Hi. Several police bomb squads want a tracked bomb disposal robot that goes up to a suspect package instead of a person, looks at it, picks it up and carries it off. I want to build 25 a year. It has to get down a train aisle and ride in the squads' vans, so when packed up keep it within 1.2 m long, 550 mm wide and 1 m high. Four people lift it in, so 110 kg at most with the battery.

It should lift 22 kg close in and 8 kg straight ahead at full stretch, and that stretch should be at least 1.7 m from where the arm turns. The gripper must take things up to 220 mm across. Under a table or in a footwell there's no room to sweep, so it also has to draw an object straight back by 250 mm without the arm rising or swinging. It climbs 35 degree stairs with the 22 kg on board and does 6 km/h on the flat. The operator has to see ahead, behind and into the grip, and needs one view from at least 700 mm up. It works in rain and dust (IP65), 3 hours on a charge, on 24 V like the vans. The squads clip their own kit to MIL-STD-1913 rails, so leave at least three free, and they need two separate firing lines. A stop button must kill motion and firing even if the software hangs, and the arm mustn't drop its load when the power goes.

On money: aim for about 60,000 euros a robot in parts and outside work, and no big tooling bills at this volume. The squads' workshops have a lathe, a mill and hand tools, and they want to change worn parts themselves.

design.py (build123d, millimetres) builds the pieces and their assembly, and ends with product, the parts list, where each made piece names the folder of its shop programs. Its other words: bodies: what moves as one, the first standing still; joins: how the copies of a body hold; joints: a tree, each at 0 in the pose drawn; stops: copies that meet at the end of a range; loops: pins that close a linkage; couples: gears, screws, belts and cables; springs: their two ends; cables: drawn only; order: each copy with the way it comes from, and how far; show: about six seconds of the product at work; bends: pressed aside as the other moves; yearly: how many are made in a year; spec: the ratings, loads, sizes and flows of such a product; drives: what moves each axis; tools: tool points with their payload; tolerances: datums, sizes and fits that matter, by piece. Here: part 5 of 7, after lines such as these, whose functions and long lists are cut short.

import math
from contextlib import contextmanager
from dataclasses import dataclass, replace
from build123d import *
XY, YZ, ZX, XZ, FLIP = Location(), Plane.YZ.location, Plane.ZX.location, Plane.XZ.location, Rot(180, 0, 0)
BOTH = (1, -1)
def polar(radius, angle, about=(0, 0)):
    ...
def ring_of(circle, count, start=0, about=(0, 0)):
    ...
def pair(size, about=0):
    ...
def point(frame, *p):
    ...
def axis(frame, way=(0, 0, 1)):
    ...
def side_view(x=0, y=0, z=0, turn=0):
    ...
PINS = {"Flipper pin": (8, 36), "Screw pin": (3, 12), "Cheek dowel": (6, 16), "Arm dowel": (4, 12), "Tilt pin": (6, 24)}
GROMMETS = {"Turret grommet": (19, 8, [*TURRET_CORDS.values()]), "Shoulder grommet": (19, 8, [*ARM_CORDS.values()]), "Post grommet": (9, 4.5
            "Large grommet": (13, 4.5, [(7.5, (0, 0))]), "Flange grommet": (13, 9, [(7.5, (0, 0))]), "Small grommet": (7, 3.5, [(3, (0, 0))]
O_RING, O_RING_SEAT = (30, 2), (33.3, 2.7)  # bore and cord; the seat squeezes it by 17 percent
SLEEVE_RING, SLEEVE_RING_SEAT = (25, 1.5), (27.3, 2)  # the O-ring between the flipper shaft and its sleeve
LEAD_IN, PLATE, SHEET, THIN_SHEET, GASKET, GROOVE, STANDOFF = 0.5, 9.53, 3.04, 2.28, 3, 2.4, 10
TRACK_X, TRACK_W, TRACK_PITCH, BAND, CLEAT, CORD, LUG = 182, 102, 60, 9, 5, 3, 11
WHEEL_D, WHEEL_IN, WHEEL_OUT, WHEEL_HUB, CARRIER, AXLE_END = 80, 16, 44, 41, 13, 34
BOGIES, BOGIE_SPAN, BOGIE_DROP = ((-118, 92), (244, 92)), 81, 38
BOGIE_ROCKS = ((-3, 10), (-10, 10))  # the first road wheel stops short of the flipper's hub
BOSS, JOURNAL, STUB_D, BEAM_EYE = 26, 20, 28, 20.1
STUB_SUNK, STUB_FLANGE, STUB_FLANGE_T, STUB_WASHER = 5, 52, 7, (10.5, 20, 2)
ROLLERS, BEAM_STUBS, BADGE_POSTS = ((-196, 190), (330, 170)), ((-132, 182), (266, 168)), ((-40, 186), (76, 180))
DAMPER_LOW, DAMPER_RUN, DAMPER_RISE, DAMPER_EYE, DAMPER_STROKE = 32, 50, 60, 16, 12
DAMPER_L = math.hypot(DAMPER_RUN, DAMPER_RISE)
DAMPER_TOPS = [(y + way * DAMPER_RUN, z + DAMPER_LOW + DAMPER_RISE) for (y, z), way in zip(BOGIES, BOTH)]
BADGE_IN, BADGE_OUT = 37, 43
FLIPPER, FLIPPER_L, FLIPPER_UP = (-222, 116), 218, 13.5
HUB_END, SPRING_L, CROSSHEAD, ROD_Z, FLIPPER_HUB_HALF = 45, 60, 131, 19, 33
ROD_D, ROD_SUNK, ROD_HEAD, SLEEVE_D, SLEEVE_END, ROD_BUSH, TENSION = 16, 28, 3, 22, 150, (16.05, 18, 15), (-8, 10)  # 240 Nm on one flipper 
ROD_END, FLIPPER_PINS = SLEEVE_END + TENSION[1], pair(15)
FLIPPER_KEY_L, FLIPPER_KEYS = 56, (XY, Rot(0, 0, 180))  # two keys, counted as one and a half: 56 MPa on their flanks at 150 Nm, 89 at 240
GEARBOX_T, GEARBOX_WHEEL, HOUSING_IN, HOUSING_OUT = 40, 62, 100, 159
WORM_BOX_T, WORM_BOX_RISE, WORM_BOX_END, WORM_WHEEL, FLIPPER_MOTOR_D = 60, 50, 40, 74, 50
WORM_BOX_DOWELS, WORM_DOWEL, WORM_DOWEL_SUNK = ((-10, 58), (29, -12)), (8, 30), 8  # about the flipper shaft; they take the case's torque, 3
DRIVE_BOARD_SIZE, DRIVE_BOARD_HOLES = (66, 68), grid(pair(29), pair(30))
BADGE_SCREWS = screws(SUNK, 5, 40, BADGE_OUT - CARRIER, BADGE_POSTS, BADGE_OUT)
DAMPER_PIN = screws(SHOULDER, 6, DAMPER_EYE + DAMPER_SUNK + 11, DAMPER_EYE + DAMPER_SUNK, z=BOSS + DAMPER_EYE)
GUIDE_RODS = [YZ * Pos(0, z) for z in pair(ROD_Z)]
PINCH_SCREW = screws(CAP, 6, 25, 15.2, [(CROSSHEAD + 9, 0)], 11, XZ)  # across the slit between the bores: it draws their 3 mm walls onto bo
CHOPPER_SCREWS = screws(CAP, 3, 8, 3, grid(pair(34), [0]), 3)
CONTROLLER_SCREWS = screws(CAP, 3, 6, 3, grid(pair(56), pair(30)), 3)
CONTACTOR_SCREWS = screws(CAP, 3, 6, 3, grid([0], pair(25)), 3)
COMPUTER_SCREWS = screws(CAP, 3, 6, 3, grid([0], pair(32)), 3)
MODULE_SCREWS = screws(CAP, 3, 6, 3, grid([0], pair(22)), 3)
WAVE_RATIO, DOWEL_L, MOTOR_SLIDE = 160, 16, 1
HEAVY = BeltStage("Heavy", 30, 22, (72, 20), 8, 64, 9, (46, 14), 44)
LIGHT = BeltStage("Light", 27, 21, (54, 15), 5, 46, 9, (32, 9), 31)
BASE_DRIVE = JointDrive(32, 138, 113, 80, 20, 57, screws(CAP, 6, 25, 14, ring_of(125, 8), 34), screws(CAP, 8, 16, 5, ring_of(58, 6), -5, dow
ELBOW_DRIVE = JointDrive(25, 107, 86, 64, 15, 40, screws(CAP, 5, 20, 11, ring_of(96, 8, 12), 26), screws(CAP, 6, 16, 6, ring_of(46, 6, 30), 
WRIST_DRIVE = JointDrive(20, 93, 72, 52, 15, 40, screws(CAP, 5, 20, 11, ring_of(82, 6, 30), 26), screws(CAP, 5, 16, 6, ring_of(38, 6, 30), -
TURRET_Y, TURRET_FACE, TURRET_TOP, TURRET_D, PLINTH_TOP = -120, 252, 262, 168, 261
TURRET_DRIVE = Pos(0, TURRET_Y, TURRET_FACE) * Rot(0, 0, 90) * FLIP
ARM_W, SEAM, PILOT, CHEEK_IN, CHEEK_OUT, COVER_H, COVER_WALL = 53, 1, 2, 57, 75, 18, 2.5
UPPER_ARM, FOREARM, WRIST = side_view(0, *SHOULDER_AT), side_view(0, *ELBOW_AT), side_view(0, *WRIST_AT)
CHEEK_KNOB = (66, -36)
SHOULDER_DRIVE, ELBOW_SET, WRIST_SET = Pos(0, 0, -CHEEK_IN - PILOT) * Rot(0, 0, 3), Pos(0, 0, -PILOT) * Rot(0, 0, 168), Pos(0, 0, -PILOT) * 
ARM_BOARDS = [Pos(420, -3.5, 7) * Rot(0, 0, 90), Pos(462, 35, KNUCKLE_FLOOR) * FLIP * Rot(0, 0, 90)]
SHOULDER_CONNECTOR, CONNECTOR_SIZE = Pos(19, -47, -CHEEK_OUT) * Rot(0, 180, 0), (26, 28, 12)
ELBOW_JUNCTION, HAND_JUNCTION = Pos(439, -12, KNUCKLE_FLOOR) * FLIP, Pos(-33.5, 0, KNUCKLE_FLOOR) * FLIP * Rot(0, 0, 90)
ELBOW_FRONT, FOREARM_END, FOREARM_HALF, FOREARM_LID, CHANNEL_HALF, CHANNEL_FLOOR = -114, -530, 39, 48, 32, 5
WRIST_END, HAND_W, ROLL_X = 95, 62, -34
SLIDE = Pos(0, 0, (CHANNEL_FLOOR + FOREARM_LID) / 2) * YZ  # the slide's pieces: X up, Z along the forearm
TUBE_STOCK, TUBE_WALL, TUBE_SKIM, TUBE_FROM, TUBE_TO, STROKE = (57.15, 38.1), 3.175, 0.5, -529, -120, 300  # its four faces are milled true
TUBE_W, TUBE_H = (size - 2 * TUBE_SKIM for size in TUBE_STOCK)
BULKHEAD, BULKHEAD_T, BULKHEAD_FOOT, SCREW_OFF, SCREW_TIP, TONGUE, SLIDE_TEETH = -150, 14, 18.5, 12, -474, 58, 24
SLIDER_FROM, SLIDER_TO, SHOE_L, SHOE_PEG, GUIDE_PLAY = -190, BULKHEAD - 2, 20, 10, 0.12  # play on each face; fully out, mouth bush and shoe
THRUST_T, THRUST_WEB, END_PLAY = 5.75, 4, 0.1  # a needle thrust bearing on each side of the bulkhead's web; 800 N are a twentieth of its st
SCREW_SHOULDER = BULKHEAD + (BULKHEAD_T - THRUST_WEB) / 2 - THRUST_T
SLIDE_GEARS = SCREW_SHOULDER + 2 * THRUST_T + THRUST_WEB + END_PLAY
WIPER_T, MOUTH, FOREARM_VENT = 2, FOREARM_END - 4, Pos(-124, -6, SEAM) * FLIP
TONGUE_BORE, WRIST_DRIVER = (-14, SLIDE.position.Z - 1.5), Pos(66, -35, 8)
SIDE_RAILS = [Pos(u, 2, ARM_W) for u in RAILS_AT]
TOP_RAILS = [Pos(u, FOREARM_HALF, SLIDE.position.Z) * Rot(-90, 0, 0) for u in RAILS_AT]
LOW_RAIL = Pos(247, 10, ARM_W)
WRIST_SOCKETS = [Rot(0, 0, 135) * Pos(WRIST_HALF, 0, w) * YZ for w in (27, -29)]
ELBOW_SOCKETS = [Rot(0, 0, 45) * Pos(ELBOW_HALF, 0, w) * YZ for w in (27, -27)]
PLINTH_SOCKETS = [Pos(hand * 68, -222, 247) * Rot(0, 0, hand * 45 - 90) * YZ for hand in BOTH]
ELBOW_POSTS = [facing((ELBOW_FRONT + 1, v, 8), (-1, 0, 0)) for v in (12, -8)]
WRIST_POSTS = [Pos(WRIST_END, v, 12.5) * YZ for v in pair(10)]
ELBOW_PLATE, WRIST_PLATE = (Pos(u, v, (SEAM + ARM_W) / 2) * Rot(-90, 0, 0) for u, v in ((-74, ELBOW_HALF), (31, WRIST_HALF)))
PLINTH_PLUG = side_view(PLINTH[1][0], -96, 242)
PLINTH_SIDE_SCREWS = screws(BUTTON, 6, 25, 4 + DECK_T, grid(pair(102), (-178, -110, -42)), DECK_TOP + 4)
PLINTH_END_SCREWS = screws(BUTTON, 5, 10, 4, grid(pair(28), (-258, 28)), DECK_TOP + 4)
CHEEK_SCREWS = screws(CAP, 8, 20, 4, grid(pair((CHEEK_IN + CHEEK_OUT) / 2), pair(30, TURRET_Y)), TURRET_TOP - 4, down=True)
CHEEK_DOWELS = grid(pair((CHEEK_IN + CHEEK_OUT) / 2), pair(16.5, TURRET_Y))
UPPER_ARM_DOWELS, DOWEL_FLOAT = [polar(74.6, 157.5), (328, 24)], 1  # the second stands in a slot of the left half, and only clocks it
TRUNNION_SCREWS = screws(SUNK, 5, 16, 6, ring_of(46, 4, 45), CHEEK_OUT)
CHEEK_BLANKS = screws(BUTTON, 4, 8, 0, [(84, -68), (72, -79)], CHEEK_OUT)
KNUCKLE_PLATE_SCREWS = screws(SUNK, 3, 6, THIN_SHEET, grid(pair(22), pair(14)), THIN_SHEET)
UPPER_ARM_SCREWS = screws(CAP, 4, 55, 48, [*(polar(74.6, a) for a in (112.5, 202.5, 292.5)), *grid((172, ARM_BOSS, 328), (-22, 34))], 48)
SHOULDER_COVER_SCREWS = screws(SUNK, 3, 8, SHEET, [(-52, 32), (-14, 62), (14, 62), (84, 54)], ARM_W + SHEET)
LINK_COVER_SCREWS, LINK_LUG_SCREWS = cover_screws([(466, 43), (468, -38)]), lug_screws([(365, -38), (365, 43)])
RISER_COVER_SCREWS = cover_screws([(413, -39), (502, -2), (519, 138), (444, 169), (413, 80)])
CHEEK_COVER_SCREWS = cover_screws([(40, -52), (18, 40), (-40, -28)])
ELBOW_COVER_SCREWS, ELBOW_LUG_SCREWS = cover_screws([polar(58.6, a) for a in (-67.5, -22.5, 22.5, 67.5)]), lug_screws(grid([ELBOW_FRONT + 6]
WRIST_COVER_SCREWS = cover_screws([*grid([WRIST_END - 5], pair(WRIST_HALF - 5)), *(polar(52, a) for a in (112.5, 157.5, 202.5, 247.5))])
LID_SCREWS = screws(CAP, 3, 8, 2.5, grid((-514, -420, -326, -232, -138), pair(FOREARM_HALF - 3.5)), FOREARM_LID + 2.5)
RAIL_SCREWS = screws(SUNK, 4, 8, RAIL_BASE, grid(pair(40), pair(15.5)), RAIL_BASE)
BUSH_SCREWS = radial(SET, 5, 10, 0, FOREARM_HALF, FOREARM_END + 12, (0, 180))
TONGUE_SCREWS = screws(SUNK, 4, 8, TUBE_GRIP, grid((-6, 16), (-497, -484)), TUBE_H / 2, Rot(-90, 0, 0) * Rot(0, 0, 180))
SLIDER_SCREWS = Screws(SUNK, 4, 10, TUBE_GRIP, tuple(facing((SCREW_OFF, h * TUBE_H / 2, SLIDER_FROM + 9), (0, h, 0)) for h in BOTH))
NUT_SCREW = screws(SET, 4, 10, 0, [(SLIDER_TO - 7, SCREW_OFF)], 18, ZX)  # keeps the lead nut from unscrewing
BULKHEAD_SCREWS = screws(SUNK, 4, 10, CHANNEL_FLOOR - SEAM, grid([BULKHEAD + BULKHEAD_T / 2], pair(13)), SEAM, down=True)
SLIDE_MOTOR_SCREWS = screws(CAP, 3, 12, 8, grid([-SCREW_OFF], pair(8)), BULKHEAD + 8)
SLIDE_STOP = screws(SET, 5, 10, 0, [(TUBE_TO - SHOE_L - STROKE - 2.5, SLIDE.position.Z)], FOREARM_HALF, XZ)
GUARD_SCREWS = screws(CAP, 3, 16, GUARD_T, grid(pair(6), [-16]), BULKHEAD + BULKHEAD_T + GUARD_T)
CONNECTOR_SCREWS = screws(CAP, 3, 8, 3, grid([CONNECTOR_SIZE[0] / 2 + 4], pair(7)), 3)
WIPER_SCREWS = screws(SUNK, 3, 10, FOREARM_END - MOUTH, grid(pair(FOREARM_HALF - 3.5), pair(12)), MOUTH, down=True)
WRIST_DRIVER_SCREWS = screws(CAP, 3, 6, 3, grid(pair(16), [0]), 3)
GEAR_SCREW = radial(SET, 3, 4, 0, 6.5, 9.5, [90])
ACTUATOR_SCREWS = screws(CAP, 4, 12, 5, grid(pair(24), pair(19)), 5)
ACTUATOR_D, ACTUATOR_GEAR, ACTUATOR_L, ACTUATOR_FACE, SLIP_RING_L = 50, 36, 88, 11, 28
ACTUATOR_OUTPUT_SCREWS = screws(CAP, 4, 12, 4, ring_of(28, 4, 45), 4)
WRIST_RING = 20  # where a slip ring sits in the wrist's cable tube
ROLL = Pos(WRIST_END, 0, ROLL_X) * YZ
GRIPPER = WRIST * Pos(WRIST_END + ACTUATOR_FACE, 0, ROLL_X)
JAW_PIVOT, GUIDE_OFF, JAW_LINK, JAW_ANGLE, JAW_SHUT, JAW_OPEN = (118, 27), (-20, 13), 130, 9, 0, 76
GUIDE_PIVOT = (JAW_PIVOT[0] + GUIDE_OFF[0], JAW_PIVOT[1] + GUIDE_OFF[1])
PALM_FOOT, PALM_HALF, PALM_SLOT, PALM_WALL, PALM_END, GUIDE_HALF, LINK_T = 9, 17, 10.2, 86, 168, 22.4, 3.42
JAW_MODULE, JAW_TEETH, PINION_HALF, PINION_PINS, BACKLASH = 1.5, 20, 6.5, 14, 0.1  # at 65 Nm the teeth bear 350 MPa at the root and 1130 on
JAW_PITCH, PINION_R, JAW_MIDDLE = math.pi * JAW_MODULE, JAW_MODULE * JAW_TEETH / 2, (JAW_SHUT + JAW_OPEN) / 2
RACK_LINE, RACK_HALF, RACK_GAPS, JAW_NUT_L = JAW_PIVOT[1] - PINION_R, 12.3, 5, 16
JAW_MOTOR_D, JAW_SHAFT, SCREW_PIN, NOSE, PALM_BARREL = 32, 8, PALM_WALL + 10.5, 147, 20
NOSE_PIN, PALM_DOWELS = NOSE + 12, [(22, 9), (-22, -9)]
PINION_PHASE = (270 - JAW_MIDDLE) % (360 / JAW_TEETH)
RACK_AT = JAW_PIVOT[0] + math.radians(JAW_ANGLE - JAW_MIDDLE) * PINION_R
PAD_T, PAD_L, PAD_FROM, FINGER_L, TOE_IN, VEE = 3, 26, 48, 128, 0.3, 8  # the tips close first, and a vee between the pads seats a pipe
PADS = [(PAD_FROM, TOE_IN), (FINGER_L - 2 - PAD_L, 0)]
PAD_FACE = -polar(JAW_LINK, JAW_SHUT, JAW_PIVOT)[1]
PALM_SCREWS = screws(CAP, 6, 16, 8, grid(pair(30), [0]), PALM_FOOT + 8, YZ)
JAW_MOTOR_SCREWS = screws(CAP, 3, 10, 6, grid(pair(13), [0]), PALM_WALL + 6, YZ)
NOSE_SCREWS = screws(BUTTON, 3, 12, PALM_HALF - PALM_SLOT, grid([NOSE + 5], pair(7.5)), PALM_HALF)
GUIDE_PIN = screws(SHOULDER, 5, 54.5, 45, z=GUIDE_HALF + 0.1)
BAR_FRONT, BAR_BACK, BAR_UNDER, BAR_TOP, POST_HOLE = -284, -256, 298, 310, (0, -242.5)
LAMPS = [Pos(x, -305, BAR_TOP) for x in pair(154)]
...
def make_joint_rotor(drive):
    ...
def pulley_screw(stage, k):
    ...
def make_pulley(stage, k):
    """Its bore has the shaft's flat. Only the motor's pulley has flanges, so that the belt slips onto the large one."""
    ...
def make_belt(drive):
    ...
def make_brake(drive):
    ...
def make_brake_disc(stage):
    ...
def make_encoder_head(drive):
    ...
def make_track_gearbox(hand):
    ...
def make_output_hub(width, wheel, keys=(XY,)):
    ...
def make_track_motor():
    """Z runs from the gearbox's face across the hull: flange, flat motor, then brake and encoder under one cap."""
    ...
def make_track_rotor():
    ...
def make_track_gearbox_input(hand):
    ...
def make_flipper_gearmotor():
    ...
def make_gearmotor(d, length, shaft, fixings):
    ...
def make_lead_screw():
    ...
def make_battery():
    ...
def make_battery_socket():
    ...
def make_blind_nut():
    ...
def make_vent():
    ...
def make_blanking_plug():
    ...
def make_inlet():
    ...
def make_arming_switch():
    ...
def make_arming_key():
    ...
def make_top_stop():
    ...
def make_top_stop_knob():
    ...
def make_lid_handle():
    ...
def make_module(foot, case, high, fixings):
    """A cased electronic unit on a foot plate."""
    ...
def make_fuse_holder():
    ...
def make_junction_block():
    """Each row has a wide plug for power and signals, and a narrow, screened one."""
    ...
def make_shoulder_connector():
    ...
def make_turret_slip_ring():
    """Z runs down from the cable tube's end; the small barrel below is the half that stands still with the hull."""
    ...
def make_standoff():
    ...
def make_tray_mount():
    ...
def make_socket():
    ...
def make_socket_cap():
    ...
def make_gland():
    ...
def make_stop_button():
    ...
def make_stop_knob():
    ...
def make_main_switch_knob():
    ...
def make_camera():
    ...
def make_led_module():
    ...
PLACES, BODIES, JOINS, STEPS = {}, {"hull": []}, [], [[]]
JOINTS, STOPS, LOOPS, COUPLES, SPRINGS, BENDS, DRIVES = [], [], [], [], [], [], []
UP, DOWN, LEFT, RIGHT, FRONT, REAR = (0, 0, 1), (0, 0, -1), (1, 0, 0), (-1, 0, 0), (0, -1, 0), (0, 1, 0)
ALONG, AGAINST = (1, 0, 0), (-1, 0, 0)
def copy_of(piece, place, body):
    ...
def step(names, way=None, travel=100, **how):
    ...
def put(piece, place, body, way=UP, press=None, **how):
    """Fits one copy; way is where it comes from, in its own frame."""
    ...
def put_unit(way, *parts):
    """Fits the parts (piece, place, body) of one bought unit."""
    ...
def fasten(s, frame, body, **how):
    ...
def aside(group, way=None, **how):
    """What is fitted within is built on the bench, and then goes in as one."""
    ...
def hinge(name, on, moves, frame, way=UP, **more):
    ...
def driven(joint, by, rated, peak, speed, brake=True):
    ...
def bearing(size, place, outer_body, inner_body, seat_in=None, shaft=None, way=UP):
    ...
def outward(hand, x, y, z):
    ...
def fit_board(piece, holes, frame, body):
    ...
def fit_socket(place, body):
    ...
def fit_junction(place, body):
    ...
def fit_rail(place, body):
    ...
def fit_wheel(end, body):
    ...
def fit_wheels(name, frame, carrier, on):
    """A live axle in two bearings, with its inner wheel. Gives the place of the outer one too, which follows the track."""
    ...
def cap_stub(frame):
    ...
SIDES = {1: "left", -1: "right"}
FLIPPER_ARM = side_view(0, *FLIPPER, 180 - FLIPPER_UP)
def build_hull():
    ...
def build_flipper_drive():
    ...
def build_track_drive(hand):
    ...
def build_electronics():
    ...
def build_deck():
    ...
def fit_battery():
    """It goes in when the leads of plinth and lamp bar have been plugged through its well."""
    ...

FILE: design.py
def build_running_gear(hand, sprocket):
    side, out, wheels = SIDES[hand], (hand, 0, 0), []
    middle = side_view(hand * TRACK_X)
    arm, slider = FLIPPER_ARM * Pos(0, 0, hand * TRACK_X) * Rot(90 - 90 * hand, 0, 0), f"{side} tensioner"
    with aside(f"{side} flipper", out):
        hub, sleeves, rods = put("Flipper hub", arm, "flippers"), [], []
        for k, rod in enumerate((arm * p for p in GUIDE_RODS), 1):
            spring = put("Track spring", rod * Pos(0, 0, HUB_END), "flippers")
            with aside(f"{side} spring sleeve {k}", axis(rod)):
                sleeves.append(put("Spring sleeve", rod, slider))
                for z, way in ((HUB_END + SPRING_L, DOWN), (SLEEVE_END - ROD_BUSH[2], UP)):
                    put("Rod bush", rod * Pos(0, 0, z), slider, way, sleeves[-1])
            rods.append(put("Guide rod", rod, "flippers", press=hub, travel=160))
            SPRINGS.append({"copy": spring, "from": ["flippers", point(rod, 0, 0, HUB_END)], "to": [slider, point(rod, 0, 0, HUB_END + SPRING_L)]})
        carrier = put("Idler carrier", arm, slider, ALONG)  # drawn on by turning the two sleeves in turn
        fasten(PINCH_SCREW, arm, slider)
        wheels.append(fit_wheels(f"{side} idler", arm * Pos(FLIPPER_L, 0), carrier, slider))
    for z in FLIPPER_PINS:  # with the first pin in, the reamer is run through hub and shaft together for the second
        put("Flipper pin", arm * XZ * Pos(0, z, -18), "flippers", (0, 0, -hand), hub, travel=38)
    JOINTS.append({"name": slider, "type": "slide", "on": "flippers", "moves": slider, "at": point(arm, 0, 0, 0), "axis": axis(arm, ALONG), "range": list(TENSION)})
    STOPS.extend({"joint": slider, "at": end, "between": [piece, rods[0]]} for end, piece in zip(TENSION, (carrier, sleeves[0])))
    with aside(f"{side} roller beam", out):
        beam = put("Roller beam", middle, "hull")
        for end, roller in zip(("front", "rear"), ROLLERS):
            wheels.append(fit_wheels(f"{side} {end} roller", middle * Pos(*roller), beam, "hull"))
    for stub in BEAM_STUBS:
        cap_stub(outward(hand, TRACK_X, *stub))
    for end, pivot, top, rocks in zip(("front", "rear"), BOGIES, DAMPER_TOPS, BOGIE_ROCKS):
        name, frame = f"{side} {end} bogie", middle * Pos(*pivot)
        with aside(name, out):
            bogie = put("Bogie", frame, name)
            put("Bogie bush", frame * Pos(0, 0, -JOURNAL), name, press=bogie)
            for k, span in enumerate(pair(BOGIE_SPAN), 1):
                wheels.append(fit_wheels(f"{name} wheel {k}", frame * Pos(span, -BOGIE_DROP), bogie, name))
        cap_stub(outward(hand, TRACK_X, *pivot))
        low, eyes = (pivot[0], pivot[1] + DAMPER_LOW), hand * (BOSS + DAMPER_EYE / 2)
        strut = middle * Pos(*top, eyes) * Rot(0, 0, math.degrees(math.atan2(low[1] - top[1], low[0] - top[0])))
        damper = put_unit(out, ("Damper", strut, f"{name} damper"), ("Damper rod", strut, f"{name} damper rod"))
        fasten(DAMPER_PIN.handed(hand), middle * Pos(*top), "hull")
        fasten(DAMPER_PIN.handed(hand), middle * Pos(*low), name)
        hinge(name, "hull", name, frame, range=list(rocks), holds_by=damper)
        hinge(f"{name} damper", "hull", f"{name} damper", strut, range=[-5, 5])
        JOINTS.append({"name": f"{name} damper rod", "type": "slide", "on": f"{name} damper", "moves": f"{name} damper rod", "at": point(strut, 0, 0, 0), "axis": axis(strut, ALONG),
                       "range": list(pair(DAMPER_STROKE / 2))})
        LOOPS.append({"between": [f"{name} damper rod", name], "at": point(strut, DAMPER_L, 0, 0), "axis": LEFT})
        STOPS.extend({"joint": name, "at": rock, "between": [bogie, beam]} for rock in rocks)  # the damper has 2 of its stroke left
    # With the sleeves screwed in and the flipper right down, the track has 23 to spare. It is hung on the sprocket and slid over the inner wheels, and the outer ones then shut its lugs in.
    # Screwing the sleeves out tensions it with 1,120 N. It runs round and is no part of the hull
    with aside(f"{side} track", in_place="wound"):
        carcass = put("Track carcass", middle, "hull")
        track = put("Track", middle, "hull", in_place="poured")
    JOINS.append([track, carcass, "overmould"])
    for name, twin, outside in wheels:
        twin.append(fit_wheel(outside, name))
    with aside(f"{side} badge", out):
        put(f"Badge plate {side}", middle, "hull")
        for post in BADGE_POSTS:
            put("Badge spacer", outward(hand, TRACK_X + CARRIER, *post), "hull", DOWN)
    fasten(BADGE_SCREWS.handed(hand), middle, "hull")
    COUPLES.extend({"follows": name, "drive": f"{side} sprocket", "between": [twin[0], sprocket], "belt": track} for name, twin, _ in wheels)
    BENDS.extend([belt, idler] for belt in (track, carcass) for idler in wheels[0][1])  # the belt swings with the flipper


def build_joint_drive(joint, drive, frame, case_body, output_body, rating):
    """Fits reducer, motor, belt, brake and encoder into the housing that carries them."""
    stage, size, motor_at = drive.stage, f"{drive.size}", frame * Pos(drive.centres, 0)
    shaft, rotor = f"{joint} input", f"{joint} rotor"
    with aside(f"{joint} reducer", axis(frame)):
        case, cup, generator = put_unit(None, (f"Reducer {size} case", frame, case_body), (f"Reducer {size} flexspline", frame, output_body), (f"Reducer {size} wave generator", frame, shaft))
        put(f"Reducer {size} seal", frame * Pos(0, 0, 3), case_body, DOWN, case)
        large = put(f"{stage.name} joint pulley", frame, shaft)
        fasten(pulley_screw(stage, 0), frame, shaft)
        tube = put(f"{stage.name} cable tube", frame, output_body, DOWN)
        JOINS.append([tube, cup, "glue"])  # slid in with retaining compound, so that no press loads the reducer; the next link shuts its collar in
    fasten(drive.case_screws, frame, case_body)
    with aside(f"{joint} motor", axis(frame)):
        motor = put_unit(None, (f"Motor {drive.watts} W", motor_at, case_body), (f"Motor {drive.watts} W rotor", motor_at, rotor))
        small = put(f"{stage.name} motor pulley", motor_at, rotor)
        fasten(pulley_screw(stage, 1), motor_at, rotor)
    belt = put(f"Belt {size}", frame * Pos(0, 0, stage.z + 1.5), case_body, in_place="wound")  # endless: hung on the motor's pulley and slipped down over the large one, with the motor slid in
    fasten(drive.motor_screws, frame, case_body)
    magnet, _ = put_unit(axis(frame), (f"Encoder {size} ring", frame * Pos(0, 0, stage.top + 0.5), output_body), (f"Encoder {size} head", frame, case_body))
    JOINS.append([magnet, tube, "glue"])
    fasten(drive.encoder_screws, frame, case_body)
    put_unit(axis(frame), (f"Brake {size}", motor_at, case_body), (f"Brake {size} disc", motor_at, rotor))
    fasten(drive.brake_screws, frame, case_body)
    hinge(shaft, case_body, shaft, frame)
    hinge(rotor, case_body, rotor, motor_at)
    COUPLES.append({"follows": shaft, "drive": joint, "ratio": -WAVE_RATIO, "between": [generator, cup], "unit": True})
    COUPLES.append({"follows": rotor, "drive": shaft, "between": [small, large], "belt": belt})
    driven(joint, motor, *rating)


def fit_output(drive, frame, body, into):
    """The link is screwed tight first. Its holes then guide a reamer into the flange's pilot holes, and the dowels go in."""
    fasten(drive.output_screws, frame, body)
    for dowel in drive.dowels:
        JOINS.append([put(f"Pull dowel {drive.dowel}", frame * Pos(*dowel, -DOWEL_L / 2), body, DOWN, travel=30), into, "glue"])  # a weak retaining compound, so that it can be drawn


def build_turret():
    with aside("plinth", UP):
        put("Plinth", XY, "hull")
        build_joint_drive("turret", BASE_DRIVE, TURRET_DRIVE, "hull", "turret", (178, 484, 20))
        ring = put("Turret slip ring", TURRET_DRIVE * Pos(0, 0, HEAVY.top + 4), "turret")  # at 3 rpm its leads hold the lower barrel still; drawn as one piece
        JOINS.append([ring, "Heavy cable tube-1", "glue"])  # a weak retaining compound
        put("Post grommet", Pos(*POST_HOLE, PLINTH_TOP - 5), "hull", press="Plinth-1")
        put("Bar post", XY, "hull")
        fasten(POST_SCREWS, XY, "hull")
        put("Blanking plug", PLINTH_PLUG, "hull")
        for place in PLINTH_SOCKETS:
            fit_socket(place, "hull")
    fasten(PLINTH_SIDE_SCREWS, XY, "hull")
    fasten(PLINTH_END_SCREWS, XY, "hull")
    with aside("turret", UP):
        put("Turret plate", TURRET_DRIVE, "turret")
        for hand, side in SIDES.items():
            with aside(f"{side} cheek", UP):
                cheek = put(f"Cheek {side}", UPPER_ARM, "turret")
                for dowel in (p for p in CHEEK_DOWELS if p[0] * hand > 0):
                    put("Cheek dowel", Pos(*dowel, TURRET_TOP - 7), "turret", DOWN, cheek)
        fasten(CHEEK_SCREWS, XY, "turret")
    fit_output(BASE_DRIVE, TURRET_DRIVE, "turret", "Turret plate-1")
    put("Turret grommet", Pos(0, TURRET_Y, TURRET_FACE - 13), "turret", press="Heavy cable tube-1")
    hinge("turret", "hull", "turret", TURRET_DRIVE, DOWN, range=[-180, 180], after={"elbow": 90, "shoulder": 80})


def build_upper_arm():
    body = "upper arm"
    with aside(body, UP):
        half = put("Upper arm right", UPPER_ARM, body)
        for dowel in UPPER_ARM_DOWELS:
            put("Arm dowel", UPPER_ARM * Pos(*dowel, -7), body, press=half)
        build_joint_drive("shoulder", BASE_DRIVE, UPPER_ARM * SHOULDER_DRIVE, body, "turret", (178, 484, 10))
        half = put("Upper arm left", UPPER_ARM, body)
        fasten(UPPER_ARM_SCREWS, UPPER_ARM, body)
        _, inner = bearing("6005", UPPER_ARM * Pos(0, 0, TRUNNION_BEARING), body, "turret", half)
        put("Shoulder cover", UPPER_ARM, body)
        fasten(SHOULDER_COVER_SCREWS, UPPER_ARM, body)
    JOINS.append([put("Trunnion", UPPER_ARM, "turret"), inner, "glue"])  # a weak retaining compound keeps the ring from creeping, and lets the puller draw the trunnion
    fasten(TRUNNION_SCREWS, UPPER_ARM, "turret")
    fasten(CHEEK_BLANKS, UPPER_ARM, "turret")
    fit_output(BASE_DRIVE, UPPER_ARM * SHOULDER_DRIVE, "turret", "Cheek right-1")
    put("Shoulder grommet", UPPER_ARM * Pos(0, 0, -CHEEK_IN), "turret", DOWN, "Heavy cable tube-2")
    put("Shoulder connector", UPPER_ARM * SHOULDER_CONNECTOR, "turret")  # drawn with its plugs in
    fasten(CONNECTOR_SCREWS, UPPER_ARM * SHOULDER_CONNECTOR, "turret")
    fit_cover("Cheek cover", CHEEK_COVER_SCREWS, UPPER_ARM, -CHEEK_OUT, "turret")
    fit_socket(UPPER_ARM * Pos(*CHEEK_KNOB, CHEEK_OUT), "turret")
    fit_rail(UPPER_ARM * LOW_RAIL, body)
    hinge("shoulder", "turret", body, UPPER_ARM, range=[-10, 190], after={"elbow": 120})  # straight ahead, the controller stops it at 135, short of the camera tower


def fit_cover(piece, fixings, link, face, body):
    hand = 1 if face > 0 else -1
    put(piece, link * Pos(0, 0, face), body, (0, 0, hand))
    fasten(fixings.handed(hand), link * Pos(0, 0, face), body)


def fit_terminal_cover(piece, fixings, link, body, terminals):
    frame = link * Pos(0, 0, ARM_W)
    with aside(piece.lower(), axis(frame)):
        put(piece, frame, body)
        for place, terminal in terminals:
            put(terminal, frame * place, body)
            put("Terminal nut", frame * place * Pos(0, 0, -COVER_WALL) * FLIP, body, travel=10)
    fasten(fixings, frame, body)


def build_slide_drive():
    frame = FOREARM * SLIDE
    screw_at, motor_at = frame * Pos(SCREW_OFF, 0), frame * Pos(-SCREW_OFF, 0, BULKHEAD)
    put("Slider", frame, "slide")
    nut, screw = put_unit(axis(frame), ("Lead nut", screw_at * Pos(0, 0, SLIDER_TO - 20), "slide"), ("Lead screw", screw_at * Rot(0, 0, 90), "lead screw"))
    put("Thrust bearing", screw_at * Pos(0, 0, SCREW_SHOULDER), "forearm")  # the thick washers turn with the screw
    with aside("bulkhead", axis(frame)):
        bulkhead = put("Bulkhead", frame, "forearm")
        put("Screw bush", screw_at * Pos(0, 0, SCREW_SHOULDER + THRUST_T), "forearm", press=bulkhead)
        pinion_at = motor_at * Rot(0, 0, 180 / SLIDE_TEETH)
        motor = put_unit(axis(frame, DOWN), ("Slide gearmotor", motor_at, "forearm"), ("Slide gearmotor shaft", pinion_at * Rot(0, 0, 90), "slide pinion"))
        fasten(SLIDE_MOTOR_SCREWS, frame, "forearm")
    put("Thrust bearing", screw_at * Pos(0, 0, SCREW_SHOULDER + THRUST_T + THRUST_WEB), "forearm")
    pair_of_gears = []
    for place, body in ((pinion_at * Pos(0, 0, SLIDE_GEARS - BULKHEAD), "slide pinion"), (screw_at * Pos(0, 0, SLIDE_GEARS), "lead screw")):
        pair_of_gears.append(put("Slide gear", place, body))
        fasten(GEAR_SCREW, place, body)
    put("Lock nut", screw_at * Pos(0, 0, SLIDE_GEARS + 12.5), "lead screw")  # run up, then eased by an eighth of a turn for the end play; it carries a hanging load into the thrust bearing
    put("Gear guard", frame, "forearm")
    fasten(GUARD_SCREWS, frame, "forearm")
    JOINTS.append({"name": "slide", "type": "slide", "on": "forearm", "moves": "slide", "at": point(frame, 0, 0, 0), "axis": FRONT, "range": [0, STROKE], "after": {"elbow": 20}})
    hinge("lead screw", "forearm", "lead screw", screw_at)
    hinge("slide pinion", "forearm", "slide pinion", motor_at)
    COUPLES.append({"follows": "lead screw", "drive": "slide", "ratio": 180, "between": [screw, nut], "unit": True})
    COUPLES.append({"follows": "slide pinion", "drive": "lead screw", "ratio": -1, "between": pair_of_gears})
    driven("slide", motor, 650, 800, 20, False)  # under 8 kg at full stroke the guides drag with 450 N at a friction of 0.2; the screw locks itself


def build_slide():
    frame = FOREARM * SLIDE
    with aside("slide", LEFT):
        tube = put("Inner tube", frame, "slide")
        with aside("slide drive", axis(frame), travel=380):
            build_slide_drive()
        fasten(SLIDER_SCREWS, frame, "slide")
        fasten(NUT_SCREW, frame, "slide")
        shoes = [put("Tube shoe", frame * Rot(0, 0, a) * Pos(TUBE_W / 2, 0, TUBE_TO - SHOE_L / 2) * YZ, "slide", press=tube) for a in (0, 180)]
        for a in (0, 180):
            put("Mouth bush", frame * Rot(0, 0, a), "forearm", DOWN)
    fasten(BULKHEAD_SCREWS, FOREARM, "forearm")
    fasten(BUSH_SCREWS, frame, "forearm")
    stop, = fasten(SLIDE_STOP, FOREARM, "forearm")
    put("Wiper", frame * Pos(0, 0, (MOUTH + THIN_SHEET + FOREARM_END - WIPER_T) / 2), "forearm", DOWN)
    plate = put("Wiper plate", frame * Pos(0, 0, MOUTH), "forearm", DOWN)
    fasten(WIPER_SCREWS, frame, "forearm")
    housing = put("Wrist housing", WRIST, "slide", AGAINST)
    fasten(TONGUE_SCREWS, frame, "slide")
    STOPS.extend([{"joint": "slide", "at": 0, "between": [housing, plate]}, {"joint": "slide", "at": STROKE, "between": [shoes[1], stop]}])


def build_forearm():
    with aside("forearm", LEFT):
        put("Forearm", FOREARM, "forearm")
        build_joint_drive("elbow", ELBOW_DRIVE, FOREARM * ELBOW_SET, "forearm", "upper arm", (87, 229, 15))
        put("Vent", FOREARM * FOREARM_VENT, "forearm")
        build_slide()
        put("Forearm lid", FOREARM, "forearm")
        fasten(LID_SCREWS, FOREARM, "forearm")
        put("Wrist driver", WRIST * WRIST_DRIVER, "slide")
        fasten(WRIST_DRIVER_SCREWS, WRIST * WRIST_DRIVER, "slide")
        build_joint_drive("wrist", WRIST_DRIVE, WRIST * WRIST_SET, "slide", "hand", (40, 110, 25))
    fit_output(ELBOW_DRIVE, FOREARM * ELBOW_SET, "upper arm", "Upper arm right-1")
    hinge("elbow", "upper arm", "forearm", FOREARM, DOWN, range=[0, 200])


def build_jaw(hand, rack):
    side, frame = {1: "upper", -1: "lower"}[hand], GRIPPER * Rot(90 - 90 * hand, 0, 0)
    link, guide, finger = f"{side} jaw link", f"{side} jaw guide", f"{side} finger"
    link_at, guide_at = (frame * Pos(*p) * Rot(0, 0, JAW_ANGLE) for p in (JAW_PIVOT, GUIDE_PIVOT))
    finger_at = frame * Pos(*polar(JAW_LINK, JAW_ANGLE, JAW_PIVOT))
    with aside(f"{side} jaw", axis(frame, (0, 1, 0))):
        pinion = put("Jaw pinion", link_at * Rot(0, 0, PINION_PHASE), link)
        put("Pinion bush", link_at * Pos(0, 0, -6), link, press=pinion)
        plates = [put("Drive link", link_at * turn * Pos(0, 0, PINION_HALF), link) for turn in (XY, FLIP)]
        for pin in ring_of(PINION_PINS, 2):
            name = put("Pinion pin", link_at * Pos(*pin, -10), link, press=pinion)
            JOINS.extend([name, plate, "press"] for plate in plates)
        tip = put("Finger", finger_at, finger, (0, 1, 0))
        put("Finger pin", finger_at * Pos(0, 0, -10), finger, press=tip)
        for start, back in PADS:
            JOINS.append([put("Finger pad", finger_at * Pos(start, PAD_FACE + PAD_T + back) * XZ, finger), tip, "glue"])
    put("Jaw pin", link_at * Pos(0, 0, -16), "gripper", press="Palm-1")
    put("Guide link", guide_at, guide, (0, 1, 0))
    for pivot, holder, body in ((guide_at, "Palm-1", "gripper"), (finger_at * Pos(*GUIDE_OFF), tip, finger)):
        pin = GUIDE_PIN.handed(hand)
        JOINS.append([*fasten(pin, pivot, body), holder, "glue"])  # a weak retaining compound, so that only the link turns on it
        put("Lock nut", pivot * pin.places[0] * Pos(0, 0, -pin.grip) * FLIP, body, travel=20)
    swing = [JAW_SHUT - JAW_ANGLE, JAW_OPEN - JAW_ANGLE]
    hinge("jaws" if hand > 0 else link, "gripper", link, link_at, range=swing, **({"after": {"wrist": 180}} if hand > 0 else {}))
    hinge(guide, "gripper", guide, guide_at, range=swing)
    hinge(finger, link, finger, finger_at, DOWN, range=swing)
    LOOPS.append({"between": [finger, guide], "at": point(finger_at, *GUIDE_OFF, 0), "axis": LEFT})
    COUPLES.append({"follows": "jaw rack", "drive": "jaws", "ratio": math.radians(PINION_R), "between": [rack, pinion]} if hand > 0 else
                   {"follows": link, "drive": "jaw rack", "ratio": 1 / math.radians(PINION_R), "between": [pinion, rack]})

def build_hand():
    roll, along = WRIST * ROLL, GRIPPER * YZ
    housing = put("Hand housing", WRIST, "hand", DOWN)
    fit_output(WRIST_DRIVE, WRIST * WRIST_SET, "hand", housing)
    with aside("wrist slip ring", LEFT):
        ring = put("Slip ring", WRIST * Pos(0, 0, WRIST_RING), "hand")  # at 4 rpm its leads turn its rotor with the forearm; drawn as one piece
        sleeve = put("Wrist grommet", WRIST * Pos(0, 0, WRIST_RING), "hand", DOWN, ring)
    JOINS.append([sleeve, "Light cable tube-2", "press"])
    fit_junction(WRIST * HAND_JUNCTION, "hand")
    actuator = put_unit(axis(roll), ("Actuator", roll, "hand"), ("Actuator output", roll, "gripper"))
    fasten(ACTUATOR_SCREWS, roll, "hand")
    put("Slip ring", roll * Pos(0, 0, -SLIP_RING_L), "gripper", press=actuator[1])  # its stator stands still with the hand
    flange = put("Gripper flange", along, "gripper")
    fasten(ACTUATOR_OUTPUT_SCREWS, along, "gripper")
    put("Flange grommet", along, "gripper", press=flange)
    for dowel in PALM_DOWELS:
        put("Arm dowel", along * Pos(*dowel, PALM_FOOT - 8), "gripper", press=flange)
    with aside("palm", axis(along), travel=40):
        put("Palm", GRIPPER, "gripper")
        put("Small grommet", GRIPPER * Pos(16, 0, -PALM_BARREL), "gripper", DOWN, "Palm-1")
        motor_at = along * Pos(0, 0, PALM_WALL)
        put("Jaw seal", motor_at, "gripper", DOWN, "Palm-1")
        motor = put_unit(axis(along, DOWN), ("Jaw gearmotor", motor_at, "gripper"), ("Jaw gearmotor shaft", motor_at, "jaw screw"))
        fasten(JAW_MOTOR_SCREWS, GRIPPER, "gripper")
        with aside("jaw rack", axis(along)):
            rack = put("Jaw rack", GRIPPER * Pos(RACK_AT, 0), "jaw rack")
            nut, screw = put_unit(axis(along), ("Jaw nut", along * Pos(0, 0, RACK_AT + RACK_HALF - JAW_NUT_L), "jaw rack"), ("Jaw screw", along, "jaw screw"))
        put("Screw pin", along * Pos(-6, 0, SCREW_PIN) * YZ, "jaw screw", press=screw)
        put("Thrust bearing", along * Pos(0, 0, NOSE - THRUST_T), "gripper")  # its thick washer turns with the screw
        with aside("nose", axis(along)):
            nose = put("Nose block", GRIPPER, "gripper")
            put("Nose bush", along * Pos(0, 0, NOSE), "gripper", DOWN, nose)
            put("Jaw camera", along * Pos(0, 0, NOSE + 26), "gripper")
        put("Jaw pin", GRIPPER * Pos(NOSE_PIN, 0, -16), "gripper", press="Palm-1")
        for hand in BOTH:
            fasten(NOSE_SCREWS.handed(hand), GRIPPER, "gripper")
        for hand in BOTH:
            build_jaw(hand, rack)
    fasten(PALM_SCREWS, GRIPPER, "gripper")
    hinge("wrist", "slide", "hand", WRIST, range=[0, 270], after={"elbow": 20, "slide": STROKE})
    hinge("roll", "hand", "gripper", roll, after={"wrist": 180})
    hinge("jaw screw", "gripper", "jaw screw", along)
    JOINTS.append({"name": "jaw rack", "type": "slide", "on": "gripper", "moves": "jaw rack", "at": point(along, 0, 0, RACK_AT), "axis": axis(along),
                   "range": [math.radians(a - JAW_ANGLE) * PINION_R for a in (JAW_SHUT, JAW_OPEN)]})
    COUPLES.append({"follows": "jaw screw", "drive": "jaw rack", "ratio": -180, "between": [screw, nut], "unit": True})
    driven("roll", actuator, 18, 36, 60)
    driven("jaws", motor, 46, 65, 8, False)  # both links together: 180 and 250 N on each finger, from 2.9 and 4.1 Nm on the screw, which locks itself


def close_arm():
    for place in ARM_BOARDS:
        fit_board("Drive board", DRIVE_BOARD_HOLES, UPPER_ARM * place, "upper arm")
    fit_junction(UPPER_ARM * ELBOW_JUNCTION, "upper arm")
    fit_cover("Link cover", LINK_COVER_SCREWS, UPPER_ARM, ARM_W, "upper arm")
    fasten(LINK_LUG_SCREWS, UPPER_ARM * Pos(0, 0, ARM_W), "upper arm")
    fit_cover("Riser cover", RISER_COVER_SCREWS, UPPER_ARM, -ARM_W, "upper arm")
    fit_terminal_cover("Elbow cover", ELBOW_COVER_SCREWS, FOREARM, "forearm", zip(ELBOW_POSTS, ("Terminal", "Red terminal")))
    fasten(ELBOW_LUG_SCREWS, FOREARM * Pos(0, 0, ARM_W), "forearm")
    fit_terminal_cover("Wrist cover", WRIST_COVER_SCREWS, WRIST, "slide", zip(WRIST_POSTS, ("Terminal", "Terminal")))
    fit_cover("Hand cover", WRIST_COVER_SCREWS, WRIST, -HAND_W, "hand")
    for link, places, bodies in ((FOREARM, ELBOW_SOCKETS, ("forearm", "upper arm")), (WRIST, WRIST_SOCKETS, ("slide", "hand"))):
        for place, body in zip(places, bodies):
            fit_socket(link * place, body)
    for place, body in ((FOREARM * ELBOW_PLATE, "forearm"), (WRIST * WRIST_PLATE, "slide")):
        put("Knuckle plate", place, body)
        fasten(KNUCKLE_PLATE_SCREWS, place, body)
    for place in (*SIDE_RAILS, TOP_RAILS[0]):
        fit_rail(FOREARM * place, "forearm")
    with aside("aiming rail", UP):
        put("Rail", FOREARM * TOP_RAILS[1], "forearm")
        put("Aim clamp", AIM, "forearm", AGAINST)
        fasten(CLAMP_SCREW, AIM, "forearm")
        fasten(LEVER_SCREW, AIM, "forearm")
    fasten(RAIL_SCREWS, FOREARM * TOP_RAILS[1], "forearm")
    with aside("aiming camera", LEFT):
        put("Aim case", AIM, "forearm")
        fasten(AIM_CASE_BLANKS, AIM, "forearm")
        put("Camera", AIM * AIM_EYE, "forearm")
        put("Aim hood", AIM * AIM_EYE, "forearm")
        fasten(HOOD_SCREWS, AIM * AIM_EYE, "forearm")
        put("Aim arm", AIM, "forearm")
    fasten(AIM_LOW_SCREW, AIM, "forearm")
    put("Aim knob", AIM * AIM_SCREWS.places[1], "forearm")
    fasten(AIM_KNOB_SCREW, AIM, "forearm")


def build_lamps():
    with aside("lamp bar", UP):
        put("Lamp bar", XY, "hull")
        put("Camera tower", XY, "hull", FRONT)
        fasten(TOWER_SCREWS, XY, "hull")
        put("Camera", TOWER_EYE, "hull")
        put("Bezel", TOWER_EYE, "hull")
        fasten(BEZEL_SCREWS, TOWER_EYE, "hull")
        for k, lamp in enumerate(LAMPS, 1):
            front = lamp * LAMP_FRONT
            foot = put("Lamp foot", lamp, "hull")
            put("Small grommet", lamp * Pos(0, 27, 2), "hull", press=foot)
            put("Lamp body", lamp, "hull")
            fasten(LAMP_FOOT_SCREWS, lamp, "hull")
            put("LED module", front, "hull")
            with aside(f"lamp front {k}", FRONT):
                frame = put("Lamp frame", front, "hull")
                JOINS.append([put("Lamp lens", front * Pos(0, 0, 0.1), "hull", DOWN), frame, "glue"])  # a bead of clear sealant all round
            fasten(LAMP_FRAME_SCREWS, front, "hull")
            put("Lamp top", lamp, "hull")
            fasten(LAMP_TOP_SCREWS, lamp, "hull")
    fasten(BAR_SCREWS, XY, "hull")


def build_head():
    pan, tilt = HEAD * PAN_DRIVE, ZOOM * TILT_DRIVE
    body = put("Head body", HEAD, "head")
    put("Small grommet", HEAD * Pos(YOKE_IN - 4, *YOKE_CABLE) * YZ, "head", press=body)
    put("Servo seal", pan * Pos(0, 0, O_RING_SEAT[1] - O_RING[1] / 2), "head", path=[[0, 0, 12], [0, 80, 0]])
    servo = [copy_of("Servo", pan, "head"), copy_of("Servo output", pan, "mast")]
    step(servo, path=[[0, 0, 12], [0, 80, 0]])
    fasten(SERVO_SCREWS, pan, "head")
    put("Slip ring", pan * Pos(0, 0, HEAD_FLOOR - SLIP_RING_L), "mast", press=servo[1])  # its upper half turns with the head
    put("Mast cap", MAST, "mast", DOWN)
    fasten(SERVO_OUTPUT_SCREWS, pan, "mast")
    put("Speaker", HEAD * Pos(0, SPEAKER_Y, HEAD_FRONT), "head")
    fasten(SPEAKER_SCREWS, HEAD, "head")
    put("Camera", HEAD * WIDE_EYE, "head")
    put("Camera window", HEAD * WIDE_EYE, "head")
    fasten(WINDOW_SCREWS, HEAD * WIDE_EYE, "head")
    put("Roof plate", HEAD * ROOF, "head")
    fasten(ROOF_SCREWS, HEAD * ROOF, "head")
    with aside("radio", REAR):
        put("Head back", HEAD, "head")
        put("Radio", HEAD * Pos(0, 95, HEAD_BACK), "head")
        fasten(RADIO_SCREWS, HEAD, "head")
    fasten(HEAD_BACK_SCREWS, HEAD, "head")
    fasten(HEAD_TOP_SCREWS, HEAD, "head")
    hinge("pan", "mast", "head", pan, DOWN)
    driven("pan", servo, 2, 5, 60, False)
    with aside("zoom camera", LEFT):
        put("Zoom hood", ZOOM, "zoom camera")
        way_in = [[-12, 0, 0], [170 * v for v in axis(ZOOM)]]
        put("Servo seal", tilt * Pos(0, 0, O_RING_SEAT[1] - O_RING[1] / 2), "zoom camera", path=way_in)
        servo = [copy_of("Servo", tilt, "zoom camera"), copy_of("Servo output", tilt, "head")]
        step(servo, path=way_in)
        fasten(SERVO_SCREWS, tilt, "zoom camera")
        with aside("zoom face", axis(ZOOM)):
            face = put("Zoom face", ZOOM, "zoom camera")
            put("Zoom camera", ZOOM, "zoom camera", DOWN)
            fasten(ZOOM_SCREWS, ZOOM, "zoom camera")
            fasten(ZOOM_BLANKS, ZOOM, "zoom camera")
            JOINS.append([put("Zoom window", ZOOM * Pos(0, 0, HOOD_FRONT + 4), "zoom camera"), face, "glue"])
            for spot in SPOTS:
                JOINS.append([put("Spot light", ZOOM * Pos(*spot, HOOD_FRONT), "zoom camera"), face, "glue"])
        fasten(FACE_SCREWS, ZOOM, "zoom camera")
        with aside("left yoke", LEFT):
            yoke = put("Yoke left", YOKE, "head")
            JOINS.append([put("Yoke strip", YOKE * Pos(0, 0, YOKE_IN), "head", DOWN), yoke, "glue"])  # bedded in sealant over the cable
        fasten(SERVO_OUTPUT_SCREWS, tilt, "head")
    yoke = put("Yoke right", YOKE, "head", DOWN)
    for hand in BOTH:
        fasten(YOKE_SCREWS.handed(hand), YOKE, "head")
    put("Tilt pin", YOKE * Pos(0, 0, 1 - HEAD_HALF), "head", DOWN, yoke)
    for place in ANTENNAS:
        put("Antenna", HEAD * place, "head")
    hinge("tilt", "head", "zoom camera", YOKE, DOWN, range=[-20, 100])
    driven("tilt", servo, 2, 5, 45, False)


def build_mast():
    actuator = put_unit(LEFT, ("Actuator", MAST_DRIVE, "hull"), ("Actuator output", MAST_DRIVE, "mast"))
    fasten(ACTUATOR_SCREWS, MAST_DRIVE, "hull")
    put("Mast foot", MAST_FOOT, "mast")
    fasten(ACTUATOR_OUTPUT_SCREWS, MAST_FOOT, "mast")
    block, socket = MAST * Pos(0, 0, BLOCK_Z), MAST * Pos(0, 0, SOCKET_Z)
    with aside("mast springs", UP):
        put("Spring block", block, "mast")
        step([copy_of("Mast spring", block * Pos(*p, BLOCK_H), "mast") for p in BUFFERS], UP)
        fasten(BUFFER_LOW_SCREWS, block, "mast")
    fasten(BLOCK_SCREWS, block, "mast")
    put("Mast socket", socket, "mast")
    fasten(BUFFER_TOP_SCREWS, socket, "mast")
    put("Mast tube", MAST, "mast")
    fasten(MAST_LOW_SCREWS, MAST, "mast")
    put("Cable gland", MAST * MAST_GLAND, "mast")
    with aside("head", UP):
        build_head()
    fasten(MAST_TOP_SCREWS, MAST, "mast")
    hinge("mast", "hull", "mast", MAST_DRIVE, range=[0, 70])
    driven("mast", actuator, 18, 36, 30)


build_hull()
build_electronics()
build_flipper_drive()
SPROCKETS = {hand: build_track_drive(hand) for hand in BOTH}
build_deck()
for hand in BOTH:
    build_running_gear(hand, SPROCKETS[hand])
build_turret()
build_lamps()
fit_battery()
build_upper_arm()
build_forearm()
build_hand()
close_arm()
build_mast()


def copies(piece, shape):
    return [place * shape for place in PLACES[piece]]


if __name__ == "__main__":
    assembly = Compound(children=[
        *copies("Belly", make_belly()),  # Belly
        *copies("Hull side left", make_hull_side_left()),  # Hull side left
        *copies("Hull side right", make_hull_side_right()),  # Hull side right
        *copies("Stub", make_stub()),  # Stub
        *copies("Stub washer", make_ring(*STUB_WASHER)),  # Stub washer
        *copies("Tray mount", make_tray_mount()),  # Tray mount
        *copies("Tray", make_tray()),  # Tray
        *copies("Track controller", make_module((120, 70), (104, 70), 26, CONTROLLER_SCREWS)),  # Track controller
        *copies("Contactor", make_module((38, 58), (38, 40), 40, CONTACTOR_SCREWS)),  # Contactor
        *copies("Computer", make_module((58, 72), (58, 56), 24, COMPUTER_SCREWS)),  # Computer
        *copies("Battery socket", make_battery_socket()),  # Battery socket
        *copies("Fuse holder", make_fuse_holder()),  # Fuse holder
        *copies("Brake chopper", make_module((76, 30), (60, 30), 24, CHOPPER_SCREWS)),  # Brake chopper
        *copies("Hatch", make_hatch()),  # Hatch
        *copies("Hatch gasket", make_hatch_gasket()),  # Hatch gasket
        *copies("Junction block", make_junction_block()),  # Junction block
        *copies("Firing unit", make_module((62, 52), (62, 36), 30, MODULE_SCREWS)),  # Firing unit
        *copies("Standoff", make_standoff()),  # Standoff
        *copies("Power board", make_power_board()),  # Power board
        *copies("Drive board", make_drive_board()),  # Drive board
        *copies("Flipper gearmotor", make_flipper_gearmotor()),  # Flipper gearmotor
        *copies("Flipper gearmotor hub", make_output_hub(WORM_BOX_T, WORM_WHEEL, FLIPPER_KEYS)),  # Flipper gearmotor hub
        *copies("Flipper shaft", make_flipper_shaft()),  # Flipper shaft
        *copies("Key", make_key()),  # Key
        *copies("Flipper key", make_key(FLIPPER_KEY_L)),  # Flipper key
        *copies("Pull dowel 8", make_pull_dowel(*WORM_DOWEL)),  # Pull dowel 8
        *copies("Bearing 6005 outer", make_outer_ring("6005")),  # Bearing 6005 outer
        *copies("Bearing 6005 inner", make_inner_ring("6005")),  # Bearing 6005 inner
        *copies("Flipper seal", make_ring(32, 47, 7)),  # Flipper seal
        *copies("Flipper sleeve", make_flipper_sleeve()),  # Flipper sleeve
        *copies("Sleeve O-ring", make_o_ring(*SLEEVE_RING)),  # Sleeve O-ring
        *copies("Track gearbox left", make_track_gearbox(1)),  # Track gearbox left
        *copies("Track gearbox hub left", make_output_hub(GEARBOX_T, GEARBOX_WHEEL)),  # Track gearbox hub left
        *copies("Track gearbox input left", make_track_gearbox_input(1)),  # Track gearbox input left
        *copies("Track motor", make_track_motor()),  # Track motor
        *copies("Track motor rotor", make_track_rotor()),  # Track motor rotor
        *copies("Sprocket housing", make_sprocket_housing()),  # Sprocket housing
        *copies("Bearing 6205 outer", make_outer_ring("6205")),  # Bearing 6205 outer
        *copies("Bearing 6205 inner", make_inner_ring("6205")),  # Bearing 6205 inner
        *copies("Sprocket shaft", make_sprocket_shaft()),  # Sprocket shaft
        *copies("Circlip", make_circlip()),  # Circlip
        *copies("Sprocket seal", make_ring(32, 52, 6)),  # Sprocket seal
        *copies("Seal sleeve", make_seal_sleeve()),  # Seal sleeve
        *copies("Sprocket", make_sprocket()),  # Sprocket
        *copies("Sprocket washer", make_ring(11, 34, 3)),  # Sprocket washer
        *copies("Track gearbox right", other_hand(make_track_gearbox(-1))),  # Track gearbox right
        *copies("Track gearbox hub right", make_output_hub(GEARBOX_T, GEARBOX_WHEEL)),  # Track gearbox hub right
        *copies("Track gearbox input right", make_track_gearbox_input(-1)),  # Track gearbox input right
        *copies("Deck gasket", make_deck_gasket()),  # Deck gasket
        *copies("Deck", make_deck()),  # Deck
        *copies("Cable gland", make_gland()),  # Cable gland
        *copies("Blind nut", make_blind_nut()),  # Blind nut
        *copies("Vent", make_vent()),  # Vent
        *copies("Arming switch", make_arming_switch()),  # Arming switch
        *copies("Arming key", make_arming_key()),  # Arming key
        *copies("Charging inlet", make_inlet()),  # Charging inlet
        *copies("Lid gasket", make_lid_gasket()),  # Lid gasket
        *copies("Battery lid", make_battery_lid()),  # Battery lid
        *copies("Lid handle", make_lid_handle()),  # Lid handle
        *copies("Battery", make_battery()),  # Battery
        *copies("Latch", make_latch()),  # Latch
        *copies("Cross tube", make_cross_tube()),  # Cross tube
        *copies("Rear bracket left", make_rear_bracket_left()),  # Rear bracket left
        *copies("Rear bracket right", make_rear_bracket_right()),  # Rear bracket right
        *copies("Large grommet", make_grommet(*GROMMETS["Large grommet"])),  # Large grommet
        *copies("Handle arm", make_handle_arm()),  # Handle arm
        *copies("Grip", make_grip()),  # Grip
        *copies("Stop button", make_stop_button()),  # Stop button
        *copies("Stop button knob", make_stop_knob()),  # Stop button knob
        *copies("Stop button nut", make_ring(16, 21, 4)),  # Stop button nut
        *copies("Main switch", make_stop_button()),  # Main switch
        *copies("Main switch knob", make_main_switch_knob()),  # Main switch knob
        *copies("Main switch nut", make_ring(16, 21, 4)),  # Main switch nut
        *copies("Top stop", make_top_stop()),  # Top stop
        *copies("Top stop knob", make_top_stop_knob()),  # Top stop knob
        *copies("Rear camera case", make_rear_camera_case()),  # Rear camera case
        *copies("Camera", make_camera()),  # Camera
        *copies("Camera window", make_camera_window()),  # Camera window
        *copies("Roller beam", make_roller_beam()),  # Roller beam
        *copies("Bearing 6201 outer", make_outer_ring("6201")),  # Bearing 6201 outer
        *copies("Bearing 6201 inner", make_inner_ring("6201")),  # Bearing 6201 inner
        *copies("Axle", make_axle()),  # Axle
        *copies("Wheel", make_wheel()),  # Wheel
        *copies("Stub cap", make_stub_cap()),  # Stub cap
        *copies("Bogie", make_bogie()),  # Bogie
        *copies("Bogie bush", make_ring(20, 23, 2 * JOURNAL)),  # Bogie bush
        *copies("Damper", make_damper_body()),  # Damper
        *copies("Damper rod", make_damper_rod()),  # Damper rod
        *copies("Badge plate left", make_badge_plate_left()),  # Badge plate left
        *copies("Badge spacer", make_ring(5.3, 12, BADGE_IN - CARRIER)),  # Badge spacer
        *copies("Flipper hub", make_flipper_hub()),  # Flipper hub
        *copies("Track spring", make_track_spring()),  # Track spring
        *copies("Guide rod", make_guide_rod()),  # Guide rod
        *copies("Rod bush", make_ring(*ROD_BUSH)),  # Rod bush
        *copies("Spring sleeve", make_spring_sleeve()),  # Spring sleeve
        *copies("Idler carrier", make_idler_carrier()),  # Idler carrier
        *copies("Flipper pin", make_pin(*PINS["Flipper pin"])),  # Flipper pin
        *copies("Track", make_track()),  # Track
        *copies("Track carcass", make_track_carcass()),  # Track carcass
        *copies("Badge plate right", make_badge_plate_right()),  # Badge plate right
        *copies("Plinth", make_plinth()),  # Plinth
        *copies("Reducer 32 case", make_reducer_case(BASE_DRIVE)),  # Reducer 32 case
        *copies("Reducer 32 flexspline", make_flexspline(BASE_DRIVE)),  # Reducer 32 flexspline
        *copies("Reducer 32 wave generator", make_wave_generator(BASE_DRIVE)),  # Reducer 32 wave generator
        *copies("Reducer 32 seal", make_ring(BASE_DRIVE.output, BASE_DRIVE.output + 10, 4)),  # Reducer 32 seal
        *copies("Heavy joint pulley", make_pulley(HEAVY, 0)),  # Heavy joint pulley
        *copies("Heavy cable tube", make_heavy_cable_tube()),  # Heavy cable tube
        *copies("Encoder 32 ring", make_ring(HEAVY.bore - 1, HEAVY.bore + 10, 3.5)),  # Encoder 32 ring
        *copies("Encoder 32 head", make_encoder_head(BASE_DRIVE)),  # Encoder 32 head
        *copies("Motor 200 W", make_joint_motor(BASE_DRIVE)),  # Motor 200 W
        *copies("Motor 200 W rotor", make_joint_rotor(BASE_DRIVE)),  # Motor 200 W rotor
        *copies("Heavy motor pulley", make_pulley(HEAVY, 1)),  # Heavy motor pulley
        *copies("Belt 32", make_belt(BASE_DRIVE)),  # Belt 32
        *copies("Brake 32", make_brake(BASE_DRIVE)),  # Brake 32
        *copies("Brake 32 disc", make_brake_disc(BASE_DRIVE.stage)),  # Brake 32 disc
        *copies("Post grommet", make_grommet(*GROMMETS["Post grommet"])),  # Post grommet
        *copies("Bar post", make_bar_post()),  # Bar post
        *copies("Blanking plug", make_blanking_plug()),  # Blanking plug
        *copies("Accessory socket", make_socket()),  # Accessory socket
        *copies("Socket cap", make_socket_cap()),  # Socket cap
        *copies("Turret plate", make_turret_plate()),  # Turret plate
        *copies("Cheek left", make_cheek_left()),  # Cheek left
        *copies("Cheek right", make_cheek_right()),  # Cheek right
        *copies("Cheek dowel", make_pin(*PINS["Cheek dowel"])),  # Cheek dowel
        *copies("Pull dowel 6", make_pull_dowel(6)),  # Pull dowel 6
        *copies("Turret grommet", make_grommet(*GROMMETS["Turret grommet"])),  # Turret grommet
        *copies("Turret slip ring", make_turret_slip_ring()),  # Turret slip ring
        *copies("Lamp bar", make_lamp_bar()),  # Lamp bar
        *copies("Camera tower", make_camera_tower()),  # Camera tower
        *copies("Bezel", make_bezel()),  # Bezel
        *copies("Lamp foot", make_lamp_foot()),  # Lamp foot
        *copies("Small grommet", make_grommet(*GROMMETS["Small grommet"])),  # Small grommet
        *copies("Lamp body", make_lamp_body()),  # Lamp body
        *copies("LED module", make_led_module()),  # LED module
        *copies("Lamp lens", make_lamp_lens()),  # Lamp lens
        *copies("Lamp frame", make_lamp_frame()),  # Lamp frame
        *copies("Lamp top", make_lamp_top()),  # Lamp top
        *copies("Upper arm right", make_upper_arm_right()),  # Upper arm right
        *copies("Upper arm left", make_upper_arm_left()),  # Upper arm left
        *copies("Arm dowel", make_pin(*PINS["Arm dowel"])),  # Arm dowel
        *copies("Shoulder cover", make_shoulder_cover()),  # Shoulder cover
        *copies("Trunnion", make_trunnion()),  # Trunnion
        *copies("Shoulder grommet", make_grommet(*GROMMETS["Shoulder grommet"])),  # Shoulder grommet
        *copies("Shoulder connector", make_shoulder_connector()),  # Shoulder connector
        *copies("Cheek cover", make_cheek_cover()),  # Cheek cover
        *copies("Rail", make_rail()),  # Rail
        *copies("Forearm", make_forearm()),  # Forearm
        *copies("Reducer 25 case", make_reducer_case(ELBOW_DRIVE)),  # Reducer 25 case
        *copies("Reducer 25 flexspline", make_flexspline(ELBOW_DRIVE)),  # Reducer 25 flexspline
        *copies("Reducer 25 wave generator", make_wave_generator(ELBOW_DRIVE)),  # Reducer 25 wave generator
        *copies("Reducer 25 seal", make_ring(ELBOW_DRIVE.output, ELBOW_DRIVE.output + 10, 4)),  # Reducer 25 seal
        *copies("Light joint pulley", make_pulley(LIGHT, 0)),  # Light joint pulley
        *copies("Light cable tube", make_light_cable_tube()),  # Light cable tube
        *copies("Encoder 25 ring", make_ring(LIGHT.bore - 1, LIGHT.bore + 10, 3.5)),  # Encoder 25 ring
        *copies("Encoder 25 head", make_encoder_head(ELBOW_DRIVE)),  # Encoder 25 head
        *copies("Motor 150 W", make_joint_motor(ELBOW_DRIVE)),  # Motor 150 W
        *copies("Motor 150 W rotor", make_joint_rotor(ELBOW_DRIVE)),  # Motor 150 W rotor
        *copies("Light motor pulley", make_pulley(LIGHT, 1)),  # Light motor pulley
        *copies("Belt 25", make_belt(ELBOW_DRIVE)),  # Belt 25
        *copies("Brake 25", make_brake(ELBOW_DRIVE)),  # Brake 25
        *copies("Brake 25 disc", make_brake_disc(ELBOW_DRIVE.stage)),  # Brake 25 disc
        *copies("Inner tube", make_inner_tube()),  # Inner tube
        *copies("Slider", make_slider()),  # Slider
        *copies("Lead nut", make_ring(10.1, 16, 20)),  # Lead nut
        *copies("Lead screw", make_lead_screw()),  # Lead screw
        *copies("Bulkhead", make_bulkhead()),  # Bulkhead

        *copies("Screw bush", make_ring(6, 8, THRUST_WEB)),  # Screw bush
        *copies("Gear guard", make_gear_guard()),  # Gear guard
        *copies("Slide gearmotor", make_gearmotor(22, 92, 6, SLIDE_MOTOR_SCREWS.moved(Pos(SCREW_OFF, 0, -BULKHEAD)))),  # Slide gearmotor
